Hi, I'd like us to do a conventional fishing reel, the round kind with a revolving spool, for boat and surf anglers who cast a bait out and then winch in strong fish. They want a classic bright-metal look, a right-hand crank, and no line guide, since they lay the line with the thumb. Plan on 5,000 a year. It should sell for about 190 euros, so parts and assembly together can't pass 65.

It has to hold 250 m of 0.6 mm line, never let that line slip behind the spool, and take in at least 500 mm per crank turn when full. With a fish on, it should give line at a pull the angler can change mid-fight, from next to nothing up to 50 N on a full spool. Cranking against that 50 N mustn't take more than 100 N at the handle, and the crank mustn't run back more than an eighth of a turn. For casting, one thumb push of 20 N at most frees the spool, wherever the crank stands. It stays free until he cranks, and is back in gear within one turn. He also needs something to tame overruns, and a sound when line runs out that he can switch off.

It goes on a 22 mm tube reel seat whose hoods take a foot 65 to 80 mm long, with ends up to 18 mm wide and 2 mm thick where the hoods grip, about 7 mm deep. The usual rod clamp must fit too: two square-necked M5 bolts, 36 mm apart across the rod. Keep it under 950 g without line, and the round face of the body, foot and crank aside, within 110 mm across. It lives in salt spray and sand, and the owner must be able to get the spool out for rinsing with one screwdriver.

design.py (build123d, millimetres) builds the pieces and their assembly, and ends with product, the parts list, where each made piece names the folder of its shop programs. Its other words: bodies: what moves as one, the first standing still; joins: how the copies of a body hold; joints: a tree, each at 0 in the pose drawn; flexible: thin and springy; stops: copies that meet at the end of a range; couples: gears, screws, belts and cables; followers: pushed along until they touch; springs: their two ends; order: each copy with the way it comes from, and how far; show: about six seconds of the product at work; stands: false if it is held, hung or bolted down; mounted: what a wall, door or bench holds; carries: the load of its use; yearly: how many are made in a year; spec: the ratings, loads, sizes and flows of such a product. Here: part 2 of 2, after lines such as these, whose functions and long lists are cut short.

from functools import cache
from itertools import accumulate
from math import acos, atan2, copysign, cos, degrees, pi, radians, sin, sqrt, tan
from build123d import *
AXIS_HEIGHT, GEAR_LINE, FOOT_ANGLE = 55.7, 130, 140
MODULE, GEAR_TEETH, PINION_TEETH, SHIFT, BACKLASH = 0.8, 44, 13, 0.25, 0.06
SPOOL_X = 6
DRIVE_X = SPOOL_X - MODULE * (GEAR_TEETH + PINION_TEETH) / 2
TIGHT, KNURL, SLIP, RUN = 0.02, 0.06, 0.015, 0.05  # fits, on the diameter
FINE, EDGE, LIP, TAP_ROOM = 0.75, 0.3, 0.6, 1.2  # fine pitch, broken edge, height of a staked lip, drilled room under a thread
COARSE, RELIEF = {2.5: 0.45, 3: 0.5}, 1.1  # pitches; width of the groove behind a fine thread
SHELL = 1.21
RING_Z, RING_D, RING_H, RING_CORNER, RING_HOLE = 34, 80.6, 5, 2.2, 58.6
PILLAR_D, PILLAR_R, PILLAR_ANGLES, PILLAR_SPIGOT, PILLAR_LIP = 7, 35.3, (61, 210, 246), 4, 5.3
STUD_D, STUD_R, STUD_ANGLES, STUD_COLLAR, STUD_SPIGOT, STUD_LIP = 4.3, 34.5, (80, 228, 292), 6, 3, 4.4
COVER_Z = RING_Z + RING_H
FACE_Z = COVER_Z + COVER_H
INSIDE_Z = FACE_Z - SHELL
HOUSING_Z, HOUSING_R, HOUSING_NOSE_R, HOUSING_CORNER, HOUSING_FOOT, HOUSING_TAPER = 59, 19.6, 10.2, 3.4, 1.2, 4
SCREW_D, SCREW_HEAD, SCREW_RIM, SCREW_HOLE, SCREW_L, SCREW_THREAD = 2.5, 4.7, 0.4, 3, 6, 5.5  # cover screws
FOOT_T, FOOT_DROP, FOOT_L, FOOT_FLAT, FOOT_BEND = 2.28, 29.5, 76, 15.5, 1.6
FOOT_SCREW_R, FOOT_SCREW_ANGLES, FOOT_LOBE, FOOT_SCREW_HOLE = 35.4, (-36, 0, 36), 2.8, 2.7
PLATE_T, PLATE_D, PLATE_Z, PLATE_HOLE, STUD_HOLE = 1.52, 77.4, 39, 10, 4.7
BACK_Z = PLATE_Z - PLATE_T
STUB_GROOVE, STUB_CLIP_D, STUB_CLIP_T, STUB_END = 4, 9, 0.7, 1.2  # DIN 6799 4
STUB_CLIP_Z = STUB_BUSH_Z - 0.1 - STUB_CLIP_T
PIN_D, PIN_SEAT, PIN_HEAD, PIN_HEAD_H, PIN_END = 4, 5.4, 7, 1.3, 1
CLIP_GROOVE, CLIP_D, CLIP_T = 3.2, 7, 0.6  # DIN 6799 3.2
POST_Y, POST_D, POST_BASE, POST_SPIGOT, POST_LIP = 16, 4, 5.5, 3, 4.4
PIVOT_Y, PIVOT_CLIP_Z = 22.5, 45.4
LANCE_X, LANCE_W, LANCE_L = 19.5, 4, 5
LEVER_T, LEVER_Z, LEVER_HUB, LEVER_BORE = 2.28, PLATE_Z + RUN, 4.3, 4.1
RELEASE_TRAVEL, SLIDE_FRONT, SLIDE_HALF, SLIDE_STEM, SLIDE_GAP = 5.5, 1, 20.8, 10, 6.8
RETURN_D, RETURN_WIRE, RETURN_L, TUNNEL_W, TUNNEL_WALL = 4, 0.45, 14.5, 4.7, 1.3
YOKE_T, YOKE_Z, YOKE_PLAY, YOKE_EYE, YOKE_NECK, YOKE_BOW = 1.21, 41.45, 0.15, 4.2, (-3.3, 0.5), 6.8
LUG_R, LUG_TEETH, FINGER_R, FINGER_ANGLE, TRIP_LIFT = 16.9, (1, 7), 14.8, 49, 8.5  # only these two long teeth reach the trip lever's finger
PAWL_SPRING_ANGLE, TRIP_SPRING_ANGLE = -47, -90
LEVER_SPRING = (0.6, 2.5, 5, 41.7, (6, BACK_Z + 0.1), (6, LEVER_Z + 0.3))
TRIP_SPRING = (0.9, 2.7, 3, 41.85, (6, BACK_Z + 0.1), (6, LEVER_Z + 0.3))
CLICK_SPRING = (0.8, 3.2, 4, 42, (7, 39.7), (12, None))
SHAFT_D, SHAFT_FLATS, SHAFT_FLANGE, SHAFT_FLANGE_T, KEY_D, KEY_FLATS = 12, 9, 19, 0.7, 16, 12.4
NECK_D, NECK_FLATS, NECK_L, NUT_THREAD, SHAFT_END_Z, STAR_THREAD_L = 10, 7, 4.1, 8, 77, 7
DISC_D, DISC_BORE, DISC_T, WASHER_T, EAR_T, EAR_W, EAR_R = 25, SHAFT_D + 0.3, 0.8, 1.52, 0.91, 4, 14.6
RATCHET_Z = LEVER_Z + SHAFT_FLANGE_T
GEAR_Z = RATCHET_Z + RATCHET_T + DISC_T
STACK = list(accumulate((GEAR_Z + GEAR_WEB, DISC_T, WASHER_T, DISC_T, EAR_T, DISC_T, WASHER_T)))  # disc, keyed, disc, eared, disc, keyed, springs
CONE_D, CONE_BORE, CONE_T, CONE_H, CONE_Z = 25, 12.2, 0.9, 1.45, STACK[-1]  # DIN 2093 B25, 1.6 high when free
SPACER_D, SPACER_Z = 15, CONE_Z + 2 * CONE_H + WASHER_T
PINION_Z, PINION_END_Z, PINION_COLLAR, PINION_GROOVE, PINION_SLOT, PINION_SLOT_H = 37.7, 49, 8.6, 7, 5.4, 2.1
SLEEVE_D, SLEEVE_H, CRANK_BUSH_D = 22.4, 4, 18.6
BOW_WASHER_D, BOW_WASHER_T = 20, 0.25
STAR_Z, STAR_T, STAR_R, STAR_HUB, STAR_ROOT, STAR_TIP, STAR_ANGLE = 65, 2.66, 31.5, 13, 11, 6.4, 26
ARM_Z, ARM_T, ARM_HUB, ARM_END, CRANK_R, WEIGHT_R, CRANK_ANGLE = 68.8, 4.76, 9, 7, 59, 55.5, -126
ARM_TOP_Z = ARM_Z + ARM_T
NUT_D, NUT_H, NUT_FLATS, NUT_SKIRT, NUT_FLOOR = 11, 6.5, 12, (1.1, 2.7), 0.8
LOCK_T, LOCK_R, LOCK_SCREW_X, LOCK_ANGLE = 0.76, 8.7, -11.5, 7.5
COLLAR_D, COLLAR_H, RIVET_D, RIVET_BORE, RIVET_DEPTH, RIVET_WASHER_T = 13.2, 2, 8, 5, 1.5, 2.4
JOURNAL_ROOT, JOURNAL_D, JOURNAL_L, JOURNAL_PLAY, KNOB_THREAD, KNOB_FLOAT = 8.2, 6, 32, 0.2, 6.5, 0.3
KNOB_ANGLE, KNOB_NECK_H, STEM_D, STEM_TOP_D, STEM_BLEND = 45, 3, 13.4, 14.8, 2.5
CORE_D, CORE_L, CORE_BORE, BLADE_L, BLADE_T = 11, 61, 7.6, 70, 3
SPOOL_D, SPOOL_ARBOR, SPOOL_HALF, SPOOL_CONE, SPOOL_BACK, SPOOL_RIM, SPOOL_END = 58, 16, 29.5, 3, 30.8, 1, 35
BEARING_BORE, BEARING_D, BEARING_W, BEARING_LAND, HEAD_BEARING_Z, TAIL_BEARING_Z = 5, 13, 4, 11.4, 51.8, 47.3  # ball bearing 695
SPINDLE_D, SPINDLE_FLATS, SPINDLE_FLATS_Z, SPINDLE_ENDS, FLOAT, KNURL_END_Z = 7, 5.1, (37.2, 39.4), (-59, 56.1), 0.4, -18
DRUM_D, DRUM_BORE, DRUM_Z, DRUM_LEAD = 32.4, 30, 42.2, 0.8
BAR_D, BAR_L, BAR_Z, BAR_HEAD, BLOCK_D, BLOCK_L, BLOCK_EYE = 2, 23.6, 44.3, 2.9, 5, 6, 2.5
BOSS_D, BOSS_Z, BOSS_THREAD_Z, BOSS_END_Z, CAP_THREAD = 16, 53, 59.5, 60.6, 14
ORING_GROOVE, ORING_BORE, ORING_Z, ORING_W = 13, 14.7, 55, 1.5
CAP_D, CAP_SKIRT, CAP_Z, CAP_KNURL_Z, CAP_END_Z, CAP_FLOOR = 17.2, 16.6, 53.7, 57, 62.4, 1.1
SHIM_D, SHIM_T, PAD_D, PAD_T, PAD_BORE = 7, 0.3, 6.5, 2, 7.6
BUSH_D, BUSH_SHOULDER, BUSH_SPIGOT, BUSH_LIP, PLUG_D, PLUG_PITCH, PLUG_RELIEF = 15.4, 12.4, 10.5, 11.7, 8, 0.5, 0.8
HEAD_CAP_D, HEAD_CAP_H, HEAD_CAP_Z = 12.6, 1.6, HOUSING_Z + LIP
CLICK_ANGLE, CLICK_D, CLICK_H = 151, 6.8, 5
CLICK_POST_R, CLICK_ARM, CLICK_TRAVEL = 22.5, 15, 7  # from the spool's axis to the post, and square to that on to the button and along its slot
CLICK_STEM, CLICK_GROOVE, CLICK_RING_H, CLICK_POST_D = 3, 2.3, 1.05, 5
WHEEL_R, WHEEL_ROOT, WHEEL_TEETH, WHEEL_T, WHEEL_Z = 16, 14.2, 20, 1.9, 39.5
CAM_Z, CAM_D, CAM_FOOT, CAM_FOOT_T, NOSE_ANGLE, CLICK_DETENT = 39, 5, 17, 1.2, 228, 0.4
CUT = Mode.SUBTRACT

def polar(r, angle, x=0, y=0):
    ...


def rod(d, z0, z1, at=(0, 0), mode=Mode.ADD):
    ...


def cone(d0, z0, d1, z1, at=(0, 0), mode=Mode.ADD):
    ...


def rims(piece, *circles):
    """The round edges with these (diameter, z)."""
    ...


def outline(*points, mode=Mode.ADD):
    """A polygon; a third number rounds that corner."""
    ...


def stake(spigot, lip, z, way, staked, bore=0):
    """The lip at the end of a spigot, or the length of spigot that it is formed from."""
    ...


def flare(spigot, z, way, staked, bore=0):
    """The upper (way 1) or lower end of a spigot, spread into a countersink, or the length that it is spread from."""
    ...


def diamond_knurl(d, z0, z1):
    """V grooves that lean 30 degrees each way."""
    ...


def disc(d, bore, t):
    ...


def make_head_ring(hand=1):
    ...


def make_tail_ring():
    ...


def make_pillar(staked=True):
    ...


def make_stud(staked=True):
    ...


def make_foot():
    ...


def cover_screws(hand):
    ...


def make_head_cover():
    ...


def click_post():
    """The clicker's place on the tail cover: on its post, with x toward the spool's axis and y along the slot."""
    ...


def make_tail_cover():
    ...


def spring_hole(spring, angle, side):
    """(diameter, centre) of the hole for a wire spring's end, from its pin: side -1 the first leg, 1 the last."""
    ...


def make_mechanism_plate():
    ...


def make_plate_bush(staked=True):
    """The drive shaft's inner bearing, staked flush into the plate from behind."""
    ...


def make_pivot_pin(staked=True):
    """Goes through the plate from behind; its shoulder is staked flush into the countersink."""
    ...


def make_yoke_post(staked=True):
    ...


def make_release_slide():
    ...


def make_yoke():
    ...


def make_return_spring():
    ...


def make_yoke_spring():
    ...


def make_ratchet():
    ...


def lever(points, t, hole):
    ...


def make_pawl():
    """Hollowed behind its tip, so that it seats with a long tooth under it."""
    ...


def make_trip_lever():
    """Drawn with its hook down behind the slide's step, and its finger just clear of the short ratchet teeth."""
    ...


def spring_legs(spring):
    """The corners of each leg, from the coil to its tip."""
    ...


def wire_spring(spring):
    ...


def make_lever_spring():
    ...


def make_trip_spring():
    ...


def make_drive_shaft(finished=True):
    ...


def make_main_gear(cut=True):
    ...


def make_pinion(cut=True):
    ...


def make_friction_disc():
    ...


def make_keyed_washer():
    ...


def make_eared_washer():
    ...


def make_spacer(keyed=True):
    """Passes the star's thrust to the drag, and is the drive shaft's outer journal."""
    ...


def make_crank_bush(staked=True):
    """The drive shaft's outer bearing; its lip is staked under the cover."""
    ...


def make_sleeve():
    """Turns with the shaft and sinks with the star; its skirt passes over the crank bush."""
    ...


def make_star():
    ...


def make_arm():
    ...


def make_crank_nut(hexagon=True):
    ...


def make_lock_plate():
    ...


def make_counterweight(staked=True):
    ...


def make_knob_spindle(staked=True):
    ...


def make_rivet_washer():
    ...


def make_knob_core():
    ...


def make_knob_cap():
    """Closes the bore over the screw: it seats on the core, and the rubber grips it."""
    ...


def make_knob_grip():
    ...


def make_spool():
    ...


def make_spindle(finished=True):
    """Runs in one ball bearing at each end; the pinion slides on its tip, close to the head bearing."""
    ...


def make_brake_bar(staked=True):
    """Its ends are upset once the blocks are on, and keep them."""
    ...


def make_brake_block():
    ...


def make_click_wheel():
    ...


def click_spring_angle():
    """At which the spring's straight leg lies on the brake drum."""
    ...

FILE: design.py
def make_click_tongue():
    """Drawn off: the cam lies behind the hump on its tail, and holds its nose out of the wheel."""
    nose, edge = lambda r, turn: polar(WHEEL_R + r, NOSE_ANGLE + turn, CLICK_POST_R), CAM_D / 2
    return lever([(*nose(0.2, 0), 0.5), (*nose(3.2, -7), 1), (LEVER_HUB, -2, 4), (edge + 6, CLICK_ARM + 2, 4), (edge + 6, CLICK_ARM + 6.5, 0.8),
                  (edge + 3.6, CLICK_ARM + 6.5, 0.8), (edge - CLICK_DETENT - 0.1, CLICK_ARM + 1.7, 0.5), (edge, CLICK_ARM + 0.5), (edge, CLICK_ARM - 4, 4),
                  (-LEVER_HUB, 3, 4), (-3.5, -10, 3), (*nose(6.5, 3), 1.5), (*nose(3.2, 7), 1)], WHEEL_T, spring_hole(CLICK_SPRING, click_spring_angle(), -1))


def make_click_spring():
    return wire_spring(CLICK_SPRING)

def make_click_post(staked=True):
    """Staked flush into the tail cover."""
    shoulder, groove = WHEEL_Z + WHEEL_T + RUN - INSIDE_Z, WHEEL_Z - RUN - INSIDE_Z
    low = groove - CLIP_T - 0.05 - PIN_END
    with BuildPart() as p:
        rod(POST_SPIGOT - SLIP, 0, SHELL)
        flare(POST_SPIGOT - SLIP, SHELL, 1, staked)
        rod(CLICK_POST_D, shoulder, 0)
        rod(PIN_D - RUN, groove, 0)
        rod(CLIP_GROOVE, low, 0)
        rod(PIN_D - RUN, low, low + PIN_END)
    return p.part


def make_click_cam():
    """Its foot closes the button's slot from inside."""
    top = INSIDE_Z - CAM_Z
    with BuildPart() as p:
        rod(CAM_D, 0, top)
        rod(CAM_FOOT, top - CAM_FOOT_T, top)
        rod(CLICK_STEM + 0.1, 0, top, mode=CUT)
    return p.part


def make_click_button(finished=True):
    groove = CAM_Z - CLICK_RING_H - FACE_Z
    with BuildPart() as p:
        rod(CLICK_D, 0, CLICK_H)
        fillet(rims(p, (CLICK_D, CLICK_H)), 2)
        rod(CLICK_STEM, groove, 0)
        rod(CLICK_GROOVE, groove - 1, 0)  # DIN 6799 2.3
        rod(CLICK_STEM, groove - 0.7 - PIN_END, groove - 0.7)
        if finished:
            diamond_knurl(CLICK_D, 0, CLICK_H - 2)
    return p.part


def make_tail_housing():
    z = lambda level: level - INSIDE_Z
    with BuildPart() as p:
        rod(DRUM_D, z(DRUM_Z), 0)
        rod(BOSS_D + KNURL, 0, SHELL)
        rod(BOSS_D - 0.2, 0, z(BOSS_Z))
        rod(CAP_THREAD, 0, z(ORING_Z - ORING_W / 2))
        rod(ORING_GROOVE, 0, z(BOSS_THREAD_Z))
        rod(CAP_THREAD - 2, 0, z(BOSS_END_Z))
        rod(CAP_THREAD, z(ORING_Z + ORING_W / 2), z(BOSS_THREAD_Z))
        chamfer(rims(p, (CAP_THREAD, z(BOSS_THREAD_Z)), (BOSS_D - 0.2, z(BOSS_Z))), 0.45)
        for d, level in ((DRUM_BORE, TAIL_BEARING_Z), (BEARING_D - SLIP, TAIL_BEARING_Z + BEARING_W),
                         (BEARING_LAND, TAIL_BEARING_Z + BEARING_W + EDGE), (PAD_BORE, BOSS_END_Z)):
            rod(d, z(DRUM_Z), z(level), mode=CUT)
        chamfer(rims(p, (DRUM_BORE, z(DRUM_Z))), DRUM_LEAD)
    return p.part


def make_tail_cap(finished=True):
    top = CAP_END_Z - CAP_Z
    with BuildPart() as p:
        rod(CAP_SKIRT, 0, top)
        rod(CAP_D, CAP_KNURL_Z - CAP_Z, top)
        chamfer(rims(p, (CAP_D, top)), 0.6)
        rod(CAP_THREAD - FINE, 0, top - CAP_FLOOR, mode=CUT)
        if finished:
            diamond_knurl(CAP_D, CAP_KNURL_Z - CAP_Z, top)
            rod(CAP_THREAD, 0, top - CAP_FLOOR - TAP_ROOM, mode=CUT)
        rod(ORING_BORE, 0, ORING_Z + 1.3 - CAP_Z, mode=CUT)
        cone(ORING_BORE + 2 * EDGE, 0, ORING_BORE, 2 * EDGE, mode=CUT)
    return p.part


def make_head_bush(staked=True):
    """Holds the head bearing and is staked into the cover from inside; the thread ends under its lip."""
    low, under = HEAD_BEARING_Z - HOUSING_Z, -SHELL
    with BuildPart() as p:
        rod(BUSH_D, low, under - 1)
        cone(BUSH_D, under - 1, BUSH_SHOULDER, under)
        rod(BUSH_SPIGOT - SLIP, under, 0)
        stake(BUSH_SPIGOT - SLIP, BUSH_LIP, 0, 1, staked, PLUG_D + 0.2)
        rod(BEARING_D - SLIP, low, low + BEARING_W, mode=CUT)
        rod(BEARING_LAND, low, low + BEARING_W + EDGE, mode=CUT)
        rod(PLUG_D, low, 0, mode=CUT)
        rod(PLUG_D + 0.2, -0.2, 2 * LIP, mode=CUT)
    return p.part


def make_head_cap(finished=True):
    low = SPINDLE_ENDS[1] + SHIM_T - HEAD_CAP_Z
    with BuildPart() as p:
        rod(HEAD_CAP_D, 0, HEAD_CAP_H)
        rod(PLUG_D - PLUG_RELIEF, low, 0)
        rod(PLUG_D, low, -PLUG_RELIEF)
        chamfer(rims(p, (HEAD_CAP_D, HEAD_CAP_H), (PLUG_D, low)), EDGE)
        if finished:
            diamond_knurl(HEAD_CAP_D, 0, HEAD_CAP_H)
    return p.part


def make_shim():
    return disc(SHIM_D, 0, SHIM_T)


def make_rubber_pad():
    """The spool tension's spring: a quarter squeezed, it gives about 150 N."""
    return disc(PAD_D, 0, PAD_T)


# Bought parts, without their balls, threads and waves

def pan_screw(d, length, head, height, socket=False):
    with BuildPart() as p:
        rod(head, 0, height)
        fillet(rims(p, (head, height)), 0.6 * height)
        rod(d, -length, 0)
        chamfer(rims(p, (d, -length)), 0.12 * d)
        with BuildSketch(Plane.XY.offset(height)):
            if socket:
                RegularPolygon(0.35 * d, 6)
            else:
                Rectangle(d, 0.22 * d)
                Rectangle(0.22 * d, d)
        extrude(amount=-0.6 * height, mode=CUT)
    return p.part


def cover_screw():
    with BuildPart() as p:
        rod(SCREW_HEAD, -SCREW_RIM, 0)
        cone(SCREW_D, (SCREW_D - SCREW_HEAD) / 2 - SCREW_RIM, SCREW_HEAD, -SCREW_RIM)
        rod(SCREW_D, -SCREW_L, 0)
        Box(SCREW_HEAD, 0.6, 1.3, mode=CUT)
    return p.part


def e_clip(groove, d, t=CLIP_T):
    with BuildPart() as p:
        add(disc(d, groove, t))
        with BuildSketch():
            outline((0, -0.42 * groove), (d, -0.7 * groove), (d, 0.7 * groove), (0, 0.42 * groove))
        extrude(amount=t, mode=CUT)
    return p.part


def star_washer():
    """Bowed between star and arm."""
    sag = ARM_Z - STAR_Z - STAR_T - BOW_WASHER_T
    r = (BOW_WASHER_D**2 / 4 + sag**2) / (2 * sag)
    with BuildPart() as p:
        with BuildSketch(Plane.YZ):
            with Locations((0, sag - r)):
                Circle(r + BOW_WASHER_T)
                Circle(r, mode=CUT)
        extrude(amount=BOW_WASHER_D, both=True)
        add(Pos(0, 0, -1) * disc(BOW_WASHER_D, SHAFT_D + 0.3, sag + 2), mode=Mode.INTERSECT)
    return p.part


def disc_springs():
    """Two in series, which bear on the keyed washers with their outer rims."""
    with BuildPart() as p:
        with BuildSketch(Plane.XZ):
            for k in range(2):
                low, high = (CONE_D / 2, CONE_BORE / 2)[::(-1) ** k]
                z, land = k * CONE_H, copysign(0.2, high - low)
                outline((low, z), (low + land, z), (high, z + CONE_H - CONE_T), (high, z + CONE_H), (high - land, z + CONE_H), (low, z + CONE_T))
        revolve(axis=Axis.Z)
    return p.part

# Places: the foot faces -y, the rod's tip is up and the crank is at -x
HEAD = Pos(0, 0, AXIS_HEIGHT) * Rot(0, -90, 0) * Rot(0, 0, GEAR_LINE)
TAIL = HEAD * Rot(180, 0, 0)
SPOOL, SPOOL_TAIL, DRIVE = HEAD * Pos(SPOOL_X, 0), TAIL * Pos(SPOOL_X, 0), HEAD * Pos(DRIVE_X, 0)

CRANK = DRIVE * Rot(0, 0, CRANK_ANGLE)
KNOB = CRANK * Pos(CRANK_R, 0, ARM_TOP_Z + COLLAR_H) * Rot(0, 0, -KNOB_ANGLE)
PAWL, TRIP = DRIVE * Pos(0, -PIVOT_Y), DRIVE * Pos(0, PIVOT_Y) * Rot(0, 0, TRIP_LIFT)
RETURN = HEAD * Pos(LANCE_X + PLATE_T / 2, 0, LEVER_Z + RETURN_D / 2) * Rot(0, 90, 0)
TONGUE = TAIL * click_post()
CLICK = TONGUE * Pos(0, CLICK_ARM)
COILS = PAWL * Rot(0, 0, PAWL_SPRING_ANGLE), TRIP * Rot(0, 0, TRIP_SPRING_ANGLE), TONGUE * Rot(0, 0, click_spring_angle())
FOOT = HEAD * Rot(0, 0, FOOT_ANGLE + 90) * Pos(0, -FOOT_DROP) * Rot(90, 0, 0)
BLOCKS = [SPOOL * Pos(0, 0, -BAR_Z) * Rot(a, 0, 0) for a in (90, -90)]
SIDES = ((HEAD, 1), (TAIL, -1))


def up(z):
    return Pos(0, 0, z)


if __name__ == "__main__":
    pillar, stud, pivot_pin, yoke_post = make_pillar(), make_stud(), make_pivot_pin(), make_yoke_post()
    yoke_spring, friction_disc, keyed_washer = make_yoke_spring(), make_friction_disc(), make_keyed_washer()
    block, shim, flush_screw = make_brake_block(), make_shim(), cover_screw()
    foot_screw, clip = pan_screw(SCREW_D, 6, 5, 2.1), e_clip(CLIP_GROOVE, CLIP_D)
    outer_ring, inner_ring = disc(BEARING_D, 8, BEARING_W), disc(7.6, BEARING_BORE, BEARING_W)
    bearings = [SPOOL * up(HEAD_BEARING_Z), SPOOL_TAIL * up(TAIL_BEARING_Z)]
    assembly = Compound(children=[
        HEAD * up(RING_Z) * make_head_ring(),  # Head ring-1
        TAIL * up(RING_Z) * make_tail_ring(),  # Tail ring-1
        *[HEAD * Pos(*polar(PILLAR_R, a)) * pillar for a in PILLAR_ANGLES],  # Pillar
        *[side * Pos(*polar(STUD_R, hand * a), RING_Z) * stud for side, hand in SIDES for a in STUD_ANGLES],  # Stud
        FOOT * make_foot(),  # Foot-1
        *[side * Pos(*polar(FOOT_SCREW_R, hand * (FOOT_ANGLE + a)), RING_Z + SHELL) * foot_screw for side, hand in SIDES for a in FOOT_SCREW_ANGLES],  # Foot screw
        HEAD * up(COVER_Z) * make_head_cover(),  # Head cover-1
        TAIL * up(COVER_Z) * make_tail_cover(),  # Tail cover-1
        *[side * Pos(*at, FACE_Z + SCREW_RIM) * flush_screw for side, hand in SIDES for at in cover_screws(hand)],  # Cover screw
        HEAD * up(BACK_Z) * make_mechanism_plate(),  # Mechanism plate-1
        DRIVE * up(BACK_Z) * make_plate_bush(),  # Plate bush-1
        *[place * outer_ring for place in bearings],  # Bearing outer ring
        *[place * inner_ring for place in bearings],  # Bearing inner ring
        *[place * up(BACK_Z) * pivot_pin for place in (PAWL, TRIP)],  # Pivot pin
        *[SPOOL * Pos(0, y, BACK_Z) * yoke_post for y in (POST_Y, -POST_Y)],  # Yoke post
        HEAD * up(LEVER_Z) * make_release_slide(),  # Release slide-1
        RETURN * make_return_spring(),  # Return spring-1
        SPOOL * up(YOKE_Z) * make_yoke(),  # Yoke-1
        *[SPOOL * Pos(0, y, YOKE_Z + YOKE_T) * yoke_spring for y in (POST_Y, -POST_Y)],  # Yoke spring
        PAWL * up(LEVER_Z) * make_pawl(),  # Pawl-1
        TRIP * up(LEVER_Z) * make_trip_lever(),  # Trip lever-1
        COILS[0] * make_lever_spring(),  # Lever spring-1
        COILS[1] * make_trip_spring(),  # Trip spring-1
        *[place * clip for place in (PAWL * up(PIVOT_CLIP_Z), TRIP * up(PIVOT_CLIP_Z), TONGUE * up(WHEEL_Z - RUN - CLIP_T))],  # Clip
        CRANK * up(STUB_CLIP_Z) * e_clip(STUB_GROOVE, STUB_CLIP_D, STUB_CLIP_T),  # Shaft clip-1
        CRANK * up(LEVER_Z) * make_drive_shaft(),  # Drive shaft-1
        CRANK * up(RATCHET_Z) * make_ratchet(),  # Ratchet-1
        DRIVE * up(GEAR_Z) * make_main_gear(),  # Main gear-1
        SPOOL * up(PINION_Z) * make_pinion(),  # Pinion-1
        *[CRANK * up(z) * friction_disc for z in (GEAR_Z - DISC_T, *STACK[0:5:2])],  # Friction disc
        *[CRANK * up(z) * keyed_washer for z in (STACK[1], STACK[5], SPACER_Z - WASHER_T)],  # Keyed washer
        DRIVE * up(STACK[3]) * make_eared_washer(),  # Eared washer-1
        CRANK * up(CONE_Z) * disc_springs(),  # Disc springs-1
        CRANK * up(SPACER_Z) * make_spacer(),  # Spacer-1
        DRIVE * up(HOUSING_Z) * make_crank_bush(),  # Crank bush-1
        CRANK * up(STAR_Z - SLEEVE_H) * make_sleeve(),  # Sleeve-1
        DRIVE * up(STAR_Z) * Rot(0, 0, STAR_ANGLE) * make_star(),  # Star-1
        CRANK * up(STAR_Z + STAR_T) * star_washer(),  # Star washer-1
        CRANK * up(ARM_Z) * make_arm(),  # Arm-1
        CRANK * up(ARM_TOP_Z) * Rot(0, 0, LOCK_ANGLE) * make_crank_nut(),  # Crank nut-1
        CRANK * up(ARM_TOP_Z) * make_lock_plate(),  # Lock plate-1
        CRANK * Pos(LOCK_SCREW_X, 0, ARM_TOP_Z + LOCK_T) * pan_screw(SCREW_D, 5, 4.7, 1.4, socket=True),  # Lock screw-1
        CRANK * Pos(-WEIGHT_R, 0, ARM_TOP_Z) * make_counterweight(),  # Counterweight-1
        KNOB * up(-COLLAR_H) * make_knob_spindle(),  # Knob spindle-1
        CRANK * Pos(CRANK_R, 0, ARM_Z - RIVET_WASHER_T) * make_rivet_washer(),  # Rivet washer-1
        KNOB * up(0.1) * make_knob_core(),  # Knob core-1
        KNOB * up(0.1) * make_knob_grip(),  # Knob grip-1
        KNOB * up(0.1 + CORE_L) * make_knob_cap(),  # Knob cap-1
        KNOB * up(JOURNAL_L) * disc(7, 3.2, 0.5),  # Knob washer-1
        KNOB * up(JOURNAL_L + 0.5) * disc(7, 3.2, 0.5),  # Lock washer-1
        KNOB * up(JOURNAL_L + 1) * pan_screw(3, 6, 5.6, 2.4),  # Knob screw-1
        SPOOL * make_spool(),  # Spool-1
        SPOOL * make_spindle(),  # Spindle-1
        BLOCKS[0] * make_brake_bar(),  # Brake bar-1
        *[place * up(SPINDLE_D / 2) * block for place in BLOCKS],  # Brake block
        TONGUE * Pos(CLICK_POST_R, 0, WHEEL_Z) * Rot(0, 0, NOSE_ANGLE + 180 / WHEEL_TEETH) * make_click_wheel(),  # Click wheel-1
        TONGUE * up(INSIDE_Z) * make_click_post(),  # Click post-1
        TONGUE * up(WHEEL_Z) * make_click_tongue(),  # Click tongue-1
        COILS[2] * make_click_spring(),  # Click spring-1
        CLICK * up(CAM_Z) * make_click_cam(),  # Click cam-1
        CLICK * up(FACE_Z) * make_click_button(),  # Click button-1
        CLICK * up(CAM_Z - CLICK_RING_H / 2 - 0.05) * Torus(CLICK_STEM / 2 + 0.75, 0.75),  # Click ring-1
        CLICK * up(CAM_Z - CLICK_RING_H - 0.1 - CLIP_T) * e_clip(CLICK_GROOVE, 6),  # Click clip-1
        SPOOL_TAIL * up(INSIDE_Z) * make_tail_housing(),  # Tail housing-1
        SPOOL_TAIL * up(ORING_Z) * Torus(ORING_GROOVE / 2 + 0.5, 0.5),  # O-ring-1
        SPOOL_TAIL * up(CAP_Z) * make_tail_cap(),  # Tail cap-1
        SPOOL * up(HOUSING_Z) * make_head_bush(),  # Head bush-1
        SPOOL * up(HEAD_CAP_Z) * make_head_cap(),  # Head cap-1
        *[place * shim for place in (SPOOL * up(SPINDLE_ENDS[1]), SPOOL_TAIL * up(-SPINDLE_ENDS[0]))],  # Shim
        SPOOL_TAIL * up(SHIM_T - SPINDLE_ENDS[0]) * make_rubber_pad(),  # Rubber pad-1
    ])


def at(place, x=0, y=0, z=0):
    return [round(v, 3) for v in (place * Pos(x, y, z)).position]


def way(place, x=0, y=0, z=0):
    return [round(v, 5) for v in (place * Pos(x, y, z)).position - place.position]


def copies(name, *numbers):
    return [f"{name}-{k}" for k in numbers]


def put(*names, side=None, travel=30):
    return {"put": [n if n[0] == "@" or n[-1].isdigit() else n + "-1" for n in names], **({"from": side, "travel": travel} if side else {})}


def made(material, finish, *names, **more):
    return {n: {"folder": n.lower().replace(" ", "_"), "material": material, "finish": finish, **more}
            | ({"threads": THREADS[n]} if n in THREADS else {}) for n in names}


def thread(male, d, pitch, z0, z1, x=0):
    return {"male": male, "d": d, "pitch": pitch, "from": [x, 0, z0], "to": [x, 0, z1]}


def hinge(name, on, place, **more):
    return {"name": name, "type": "hinge", "on": on, "moves": name, "at": at(place), "axis": OUT, **more}


def slide(name, on, place, axis, low, high, **more):
    return {"name": name, "type": "slide", "on": on, "moves": name, "at": at(place), "axis": axis, "range": [low, high], **more}


THREADS = {
    "Drive shaft": [thread(True, SHAFT_D, FINE, ARM_Z - LEVER_Z - STAR_THREAD_L, ARM_Z - LEVER_Z),
                    thread(True, NUT_THREAD, FINE, ARM_Z + NECK_L + RELIEF - LEVER_Z, SHAFT_END_Z - LEVER_Z)],
    "Star": [thread(False, SHAFT_D, FINE, 0, STAR_T)],
    "Crank nut": [thread(False, NUT_THREAD, FINE, 0, NUT_H - NUT_FLOOR - TAP_ROOM)],
    "Tail housing": [thread(True, CAP_THREAD, FINE, ORING_Z + ORING_W / 2 - INSIDE_Z, BOSS_THREAD_Z - INSIDE_Z)],
    "Tail cap": [thread(False, CAP_THREAD, FINE, ORING_Z + 1.3 - CAP_Z, CAP_END_Z - CAP_Z - CAP_FLOOR - TAP_ROOM)],
    "Head bush": [thread(False, PLUG_D, PLUG_PITCH, HEAD_BEARING_Z + BEARING_W + EDGE - HOUSING_Z, -0.2)],
    "Head cap": [thread(True, PLUG_D, PLUG_PITCH, SPINDLE_ENDS[1] + SHIM_T - HEAD_CAP_Z, -PLUG_RELIEF)],
}
OUT, IN = way(HEAD, z=1), way(HEAD, z=-1)
LINE_PULL, LINE_R = 60, SPOOL_D / 2 - 2  # newtons at full drag, on a full spool
STAINLESS = {"finish": "stainless steel", "material": "stainless steel 304"}
product = {
    "name": "Round star-drag multiplier reel",
    "yearly": 5000,
    "pieces": {
        **made("brass C260", "chrome", "Head ring", "Tail ring", "Foot", "Head cover", "Tail cover", "Star", "Lock plate"),
        **made("brass C260", "chrome", "Pillar", "Stud", "Counterweight", "Head bush", "Click post", set=True),
        **made("brass C360", "chrome", "Crank nut", "Rivet washer", "Click button", "Tail housing", "Tail cap", "Head cap"),
        **made("brass C360", "brass", "Click cam"),
        **made("phosphor bronze", "bronze", "Main gear", "Shim"),
        **made("phosphor bronze", "bronze", "Yoke post", "Plate bush", set=True),
        **made("phosphor bronze", "#1c1c1e bronze", "Crank bush", set=True),
        **made("stainless steel 303", "stainless steel", "Drive shaft", "Spacer"),
        **made("stainless steel 304", "stainless steel", "Mechanism plate", "Yoke", "Trip lever", "Eared washer", "Click wheel"),
        **made("stainless steel 304", "stainless steel", "Pivot pin", "Brake bar", set=True),
        **made("stainless steel 304", "polished stainless steel", "Knob spindle", set=True),
        **made("stainless steel 420", "stainless steel", "Spindle", "Pinion", "Ratchet", "Pawl", "Click tongue"),
        **made("stainless spring steel 301", "stainless steel", "Return spring", "Yoke spring", "Keyed washer"),
        **made("stainless spring steel 301", "stainless steel", "Lever spring", "Trip spring", "Click spring", flexible=True),
        **made("aluminium 6061-T6", "polished aluminium", "Spool"),
        **made("aluminium 6061-T6", "black anodised", "Arm"),
        **made("acetal (POM)", "black plastic", "Release slide", "Sleeve", "Knob cap"),
        **made("PA6", "white plastic", "Brake block"),
        **made("PA6-GF30", "black plastic", "Knob core"),
        **made("TPE", "#2b2b2f rubber", "Knob grip"),
        **made("fabric", "#1e1e20 fabric", "Friction disc"),
        **made("rubber NBR", "black rubber", "Rubber pad"),
        "Foot screw": {"bought": "ISO7045 M2.5x6", **STAINLESS},
        "Cover screw": {"bought": "slotted countersunk screw ISO 2009 M2.5x6 A2", **STAINLESS, "threads": [thread(True, SCREW_D, COARSE[SCREW_D], -1.5, -SCREW_L)]},
        "Lock screw": {"bought": "ISO7380 M2.5x5", **STAINLESS},
        "Knob screw": {"bought": "ISO7045 M3x6", **STAINLESS},
        "Knob washer": {"bought": "ISO7089 M3", **STAINLESS},
        "Lock washer": {"bought": "DIN137 M3", **STAINLESS},
        "Star washer": {"bought": "curved spring washer 12.3 x 20 x 0.25, 1.8 high when free, 14 N at 1.4 mm",
                        "flexible": True, "finish": "stainless steel", "material": "stainless spring steel 301"},
        "Click ring": {"bought": "ORING 3x1.5", "material": "rubber NBR"},
        "Clip": {"bought": "DIN6799 3.2", **STAINLESS},
        "Click clip": {"bought": "DIN6799 2.3", **STAINLESS},
        "Shaft clip": {"bought": "DIN6799 4", **STAINLESS},
        "Disc springs": {"bought": "two disc springs DIN 2093 B25 in series, 25 x 12.2 x 0.9, 800 N at 1.05 mm",  # two loose discs, drawn as one
                         "flexible": True, "finish": "stainless steel", "material": "stainless spring steel 301"},
        "Bearing outer ring": {"bought": "BEARING 695", "finish": "stainless steel"},
        "Bearing inner ring": {"bought": "BEARING 695", "finish": "stainless steel"},
        "O-ring": {"bought": "ORING 13x1", "material": "rubber NBR"},
    },
    "bodies": {
        "frame": ["Foot-1"],
        # The friction discs float between their washers, and may turn with either side
        "crank": ["Drive shaft-1", "Shaft clip-1", "Ratchet-1", *copies("Friction disc", 1, 2, 3, 4), "Keyed washer-1",
                  "Star washer-1", "Arm-1", "Crank nut-1", "Lock plate-1", "Lock screw-1", "Counterweight-1",
                  "Knob spindle-1", "Rivet washer-1", "Knob washer-1", "Lock washer-1", "Knob screw-1"],
        "gear": ["Main gear-1", "Eared washer-1"],
        "knob": ["Knob core-1", "Knob grip-1", "Knob cap-1"],
        "star": ["Star-1"],
        "sleeve": ["Sleeve-1"],
        "spacer": ["Spacer-1"],
        "thrust washer": ["Keyed washer-3"],
        "pressure washer": ["Keyed washer-2"],
        # The inner rings are a slip fit on the spindle, which floats between the two shims
        "spool": ["Spool-1", "Spindle-1", "Brake bar-1", "Click wheel-1", *copies("Bearing inner ring", 1, 2)],
        "pinion": ["Pinion-1"],
        "yoke": ["Yoke-1"],
        "release": ["Release slide-1"],
        "pawl": ["Pawl-1"],
        "trip": ["Trip lever-1"],
        "block 1": ["Brake block-1"],
        "block 2": ["Brake block-2"],
        "clicker": ["Click button-1", "Click cam-1", "Click ring-1", "Click clip-1"],
        "tongue": ["Click tongue-1"],
        "cap": ["Tail cap-1"],
    },

    "joins": [
        *[[pillar, ring, "stake"] for pillar in copies("Pillar", 1, 2, 3) for ring in ("Head ring-1", "Tail ring-1")],
        *[[f"Stud-{k}", "Head ring-1" if k < 4 else "Tail ring-1", "stake"] for k in range(1, 7)],
        *[[name, "Mechanism plate-1", "stake"] for name in ("Plate bush-1", *copies("Yoke post", 1, 2), *copies("Pivot pin", 1, 2))],
        ["Bearing outer ring-1", "Head bush-1", "press"], ["Bearing outer ring-2", "Tail housing-1", "press"],
        ["Tail housing-1", "Tail cover-1", "press"], ["Click post-1", "Tail cover-1", "stake"],
        ["Head bush-1", "Head cover-1", "stake"], ["Crank bush-1", "Head cover-1", "stake"],
        *[[name, "Spindle-1", "press"] for name in ("Spool-1", "Click wheel-1", "Brake bar-1")],
        ["Counterweight-1", "Arm-1", "stake"], ["Knob spindle-1", "Rivet washer-1", "stake"], ["Knob grip-1", "Knob core-1", "overmould"],
        ["Knob cap-1", "Knob grip-1", "press"],
    ],

    "joints": [
        # The crank's shaft runs in its two bushes, and the gear on that shaft. The pawl lets the crank turn forward only;
        # line is pulled off by turning wind back and drag forward alike, so that the crank stands still
        hinge("wind", "frame", DRIVE * up(GEAR_Z), moves="gear", axis=IN, holds_by="hand"),
        hinge("drag", "gear", DRIVE * up(GEAR_Z), moves="crank", axis=IN, holds_by=["Friction disc-2", "Main gear-1"]),
        hinge("knob", "crank", KNOB, holds_by="hand"),
        # The curved washer holds the star where the drag is slack; further in, the disc springs' thrust on its thread does
        hinge("star", "crank", DRIVE * up(STAR_Z), type="screw", axis=IN, pitch=FINE, range=[-360, 520], holds_by=["Star-1", "Star washer-1"]),
        *[slide(name, "crank", DRIVE * up(z), IN, -0.8, 1.1) for name, z in (("sleeve", STAR_Z), ("spacer", SPACER_Z), ("thrust washer", SPACER_Z))],
        slide("pressure washer", "crank", DRIVE * up(CONE_Z), IN, -0.3, 0),
        hinge("spool", "frame", SPOOL),
        slide("pinion", "spool", SPOOL * up(PINION_Z), OUT, 0, 2.6),
        slide("yoke", "frame", SPOOL * up(YOKE_Z), OUT, 0, 2.6),
        slide("release", "frame", HEAD * up(LEVER_Z), way(HEAD, -1), 0, RELEASE_TRAVEL, holds_by=["Trip lever-1", "Release slide-1"]),
        hinge("pawl", "frame", PAWL * up(LEVER_Z), range=[0, 16]),
        hinge("trip", "frame", TRIP * up(LEVER_Z), range=[-TRIP_LIFT, 1]),
        *[slide(f"block {k}", "spool", place, way(place, z=1), 0, 5.2, holds_by="load") for k, place in enumerate(BLOCKS, 1)],
        slide("clicker", "frame", CLICK * up(FACE_Z), way(CLICK, y=1), 0, CLICK_TRAVEL, holds_by=["Click cam-1", "Tail cover-1"]),
        hinge("tongue", "frame", TONGUE * up(WHEEL_Z), axis=IN, range=[-2, 8]),
        hinge("cap", "frame", SPOOL_TAIL * up(CAP_Z), type="screw", pitch=FINE, range=[-1620, 250], comes_out=True, holds_by=["Tail cap-1", "O-ring-1"]),
    ],
    "stops": [
        *[{"joint": "release", "at": end, "between": ["Release slide-1", "Yoke post-1"]} for end in (0, RELEASE_TRAVEL)],
        *[{"joint": "clicker", "at": end, "between": ["Click button-1", "Tail cover-1"]} for end in (0, CLICK_TRAVEL)],
    ],
    "couples": [
        # The gear drives the pinion, whose slot drives the spindle's flats; with the release latched in, the spool is free
        {"follows": "spool", "drive": "wind", "ratio": GEAR_TEETH / PINION_TEETH, "between": ["Pinion-1", "Main gear-1"]},
        {"follows": "pinion", "drive": "yoke", "ratio": 1, "between": ["Pinion-1", "Yoke-1"]},
    ],
    "followers": [
        {"joint": "sleeve", "between": ["Sleeve-1", "Star-1"], "toward": -1},
        {"joint": "spacer", "between": ["Spacer-1", "Sleeve-1"], "toward": -1},
        {"joint": "thrust washer", "between": ["Keyed washer-3", "Spacer-1"], "toward": -1},
        {"joint": "pressure washer", "between": ["Keyed washer-2", "Friction disc-4"], "toward": 1},
        {"joint": "yoke", "between": ["Yoke-1", "Release slide-1"], "toward": -1},
        {"joint": "pawl", "between": ["Pawl-1", "Ratchet-1"], "toward": -1},
        # A latch: it drops behind the slide's undercut step, and only a long ratchet tooth lifts it out again
        {"joint": "trip", "between": ["Trip lever-1", "Release slide-1", "Ratchet-1"], "toward": -1},
        {"joint": "tongue", "between": ["Click tongue-1", "Click wheel-1", "Click cam-1"], "toward": 1},
    ],
    "springs": [
        {"copy": "Disc springs-1", "from": ["pressure washer", at(DRIVE, z=CONE_Z)], "to": ["thrust washer", at(DRIVE, z=SPACER_Z - WASHER_T)]},
        {"copy": "Star washer-1", "from": ["crank", at(DRIVE, z=ARM_Z)], "to": ["star", at(DRIVE, z=STAR_Z + STAR_T)]},
        {"copy": "Return spring-1", "from": ["frame", at(RETURN)], "to": ["release", at(RETURN, z=RETURN_L)]},
        *[{"copy": f"Yoke spring-{k}", "from": ["yoke", at(SPOOL, 0, y, YOKE_Z + YOKE_T)], "to": ["frame", at(SPOOL, 0, y, INSIDE_Z)]}
          for k, y in ((1, POST_Y), (2, -POST_Y))],
        # The wire springs are wound up on fitting, and press pawl, trip lever and tongue toward ratchet, slide and click wheel in every position
        *[{"copy": name, "from": [first, at(place, *spring_legs(spring)[0][-1])], "to": [last, at(place, *spring_legs(spring)[1][-1])]}
          for name, spring, place, first, last in zip(("Lever spring-1", "Trip spring-1", "Click spring-1"), (LEVER_SPRING, TRIP_SPRING, CLICK_SPRING), COILS,
                                                      ("frame", "frame", "tongue"), ("pawl", "trip", "frame"))],
    ],
    "order": [
        put("Head ring"),
        put(*copies("Stud", 1, 2, 3), side=OUT),
        put(*copies("Pillar", 1, 2, 3), side=IN),
        {"group": "tail ring", "steps": [put("Tail ring"), put(*copies("Stud", 4, 5, 6), side=IN)]},
        put("@tail ring", side=IN),
        put("Foot", side=way(FOOT, z=1)),
        put(*copies("Foot screw", 1, 2, 3), side=OUT),
        put(*copies("Foot screw", 4, 5, 6), side=IN),
        {"group": "tail cover", "steps": [
            put("Tail cover"), put("Click post", side=OUT), put("Tail housing", side=OUT), put("Bearing outer ring-2", "Bearing inner ring-2", side=OUT),
            put("Click button", side=IN), put("Click cam", side=OUT), put("Click ring", side=OUT), put("Click clip", side=way(CLICK, -1), travel=8),
            put("Click spring", side=OUT), put("Click tongue", side=OUT), put("Clip-3", side=way(TONGUE, -1), travel=7)]},
        put("@tail cover", side=IN),
        put(*copies("Cover screw", 6, 7, 8), side=IN),
        {"group": "spool", "steps": [
            put("Spindle"), put("Spool", side=OUT, travel=100), put("Click wheel", side=IN), put("Brake bar", side=way(BLOCKS[0], z=1)),
            *[put(f"Brake block-{k}", side=way(place, z=1), travel=12) for k, place in enumerate(BLOCKS, 1)]]},
        put("@spool", side=OUT, travel=120),
        {"group": "plate", "steps": [
            put("Mechanism plate"), put("Plate bush", *copies("Pivot pin", 1, 2), side=IN), put(*copies("Yoke post", 1, 2), side=OUT),
            put("Drive shaft", side=OUT), put("Shaft clip", side=way(CRANK, -1), travel=9)]},
        put("@plate", side=OUT),
        put("Return spring", side=OUT), put("Release slide", side=OUT),
        put("Ratchet", side=OUT, travel=50),
        put("Pawl", "Trip lever", side=OUT), put("Lever spring", "Trip spring", side=OUT),
        put("Clip-1", side=way(PAWL, -1), travel=7), put("Clip-2", side=way(TRIP, -1), travel=7),
        {"group": "pinion", "steps": [put("Pinion"), put("Yoke", side=way(HEAD, 1), travel=15)]},
        put("@pinion", side=OUT), put(*copies("Yoke spring", 1, 2), side=OUT),
        *[put(name, side=OUT, travel=50) for name in (
            "Friction disc-1", "Main gear", "Friction disc-2", "Keyed washer-1", "Friction disc-3", "Eared washer", "Friction disc-4", "Keyed washer-2",
            "Disc springs", "Keyed washer-3", "Spacer")],
        {"group": "head cover", "steps": [
            put("Head cover"), put("Head bush", side=IN), put("Crank bush", side=OUT), put("Bearing outer ring", "Bearing inner ring", side=IN)]},
        put("@head cover", side=OUT, travel=50),
        put(*copies("Cover screw", 1, 2, 3, 4, 5), side=OUT),
        put("Shim-1", side=OUT), put("Head cap", side=OUT),
        put("Sleeve", side=OUT), put("Star", side=OUT), put("Star washer", side=OUT),
        {"group": "knob", "steps": [put("Knob core"), put("Knob grip", side=OUT, travel=70)]},  # the grip is moulded on, not slid on
        {"group": "crank", "steps": [
            put("Arm"), put("Counterweight", side=OUT), put("Knob spindle", side=OUT), put("Rivet washer", side=IN),
            put("@knob", side=OUT, travel=50), put("Knob washer", side=OUT, travel=40), put("Lock washer", side=OUT, travel=40),
            put("Knob screw", side=OUT, travel=45), put("Knob cap", side=OUT)]},
        put("@crank", side=OUT),
        put("Crank nut", side=OUT), put("Lock plate", side=OUT), put("Lock screw", side=OUT),
        # The O-ring is stretched over the thread
        put("O-ring", side=IN), put("Shim-2", side=IN), put("Rubber pad", side=IN), put("Tail cap", side=IN),
    ],
    "show": [
        {"move": {"release": RELEASE_TRAVEL}, "seconds": 0.5},
        {"move": {"wind": 18}, "seconds": 0.3},
        {"move": {"release": 0}, "seconds": 0.2},
        {"move": {"star": 270}, "seconds": 0.7},
        {"move": {"wind": 720, "knob": 720}, "seconds": 3, "steady": True},
        {"move": {"clicker": CLICK_TRAVEL}, "seconds": 0.3},
        {"move": {"wind": 540, "drag": 180}, "seconds": 1.2, "steady": True},
    ],
    "stands": False,
    "mounted": ["Foot-1"],  # by its tongues in the rod's seat and, to crank against full drag, by a rod clamp through its square holes
    "carries": [{"on": ["Spool-1"], "newtons": LINE_PULL, "way": [0, 0, 1]}],
    "spec": {
        "grams": 800,
        "work": [{"drive": "release", "by": "finger", "out": "yoke", "travel": 2.5}],
        "loads": [{"on": "Spool-1", "newtons": LINE_PULL, "way": [0, 0, 1]}, {"joint": "wind", "newton_metres": round(LINE_PULL * LINE_R * GEAR_TEETH / PINION_TEETH / 1000, 1)}],
    },
}
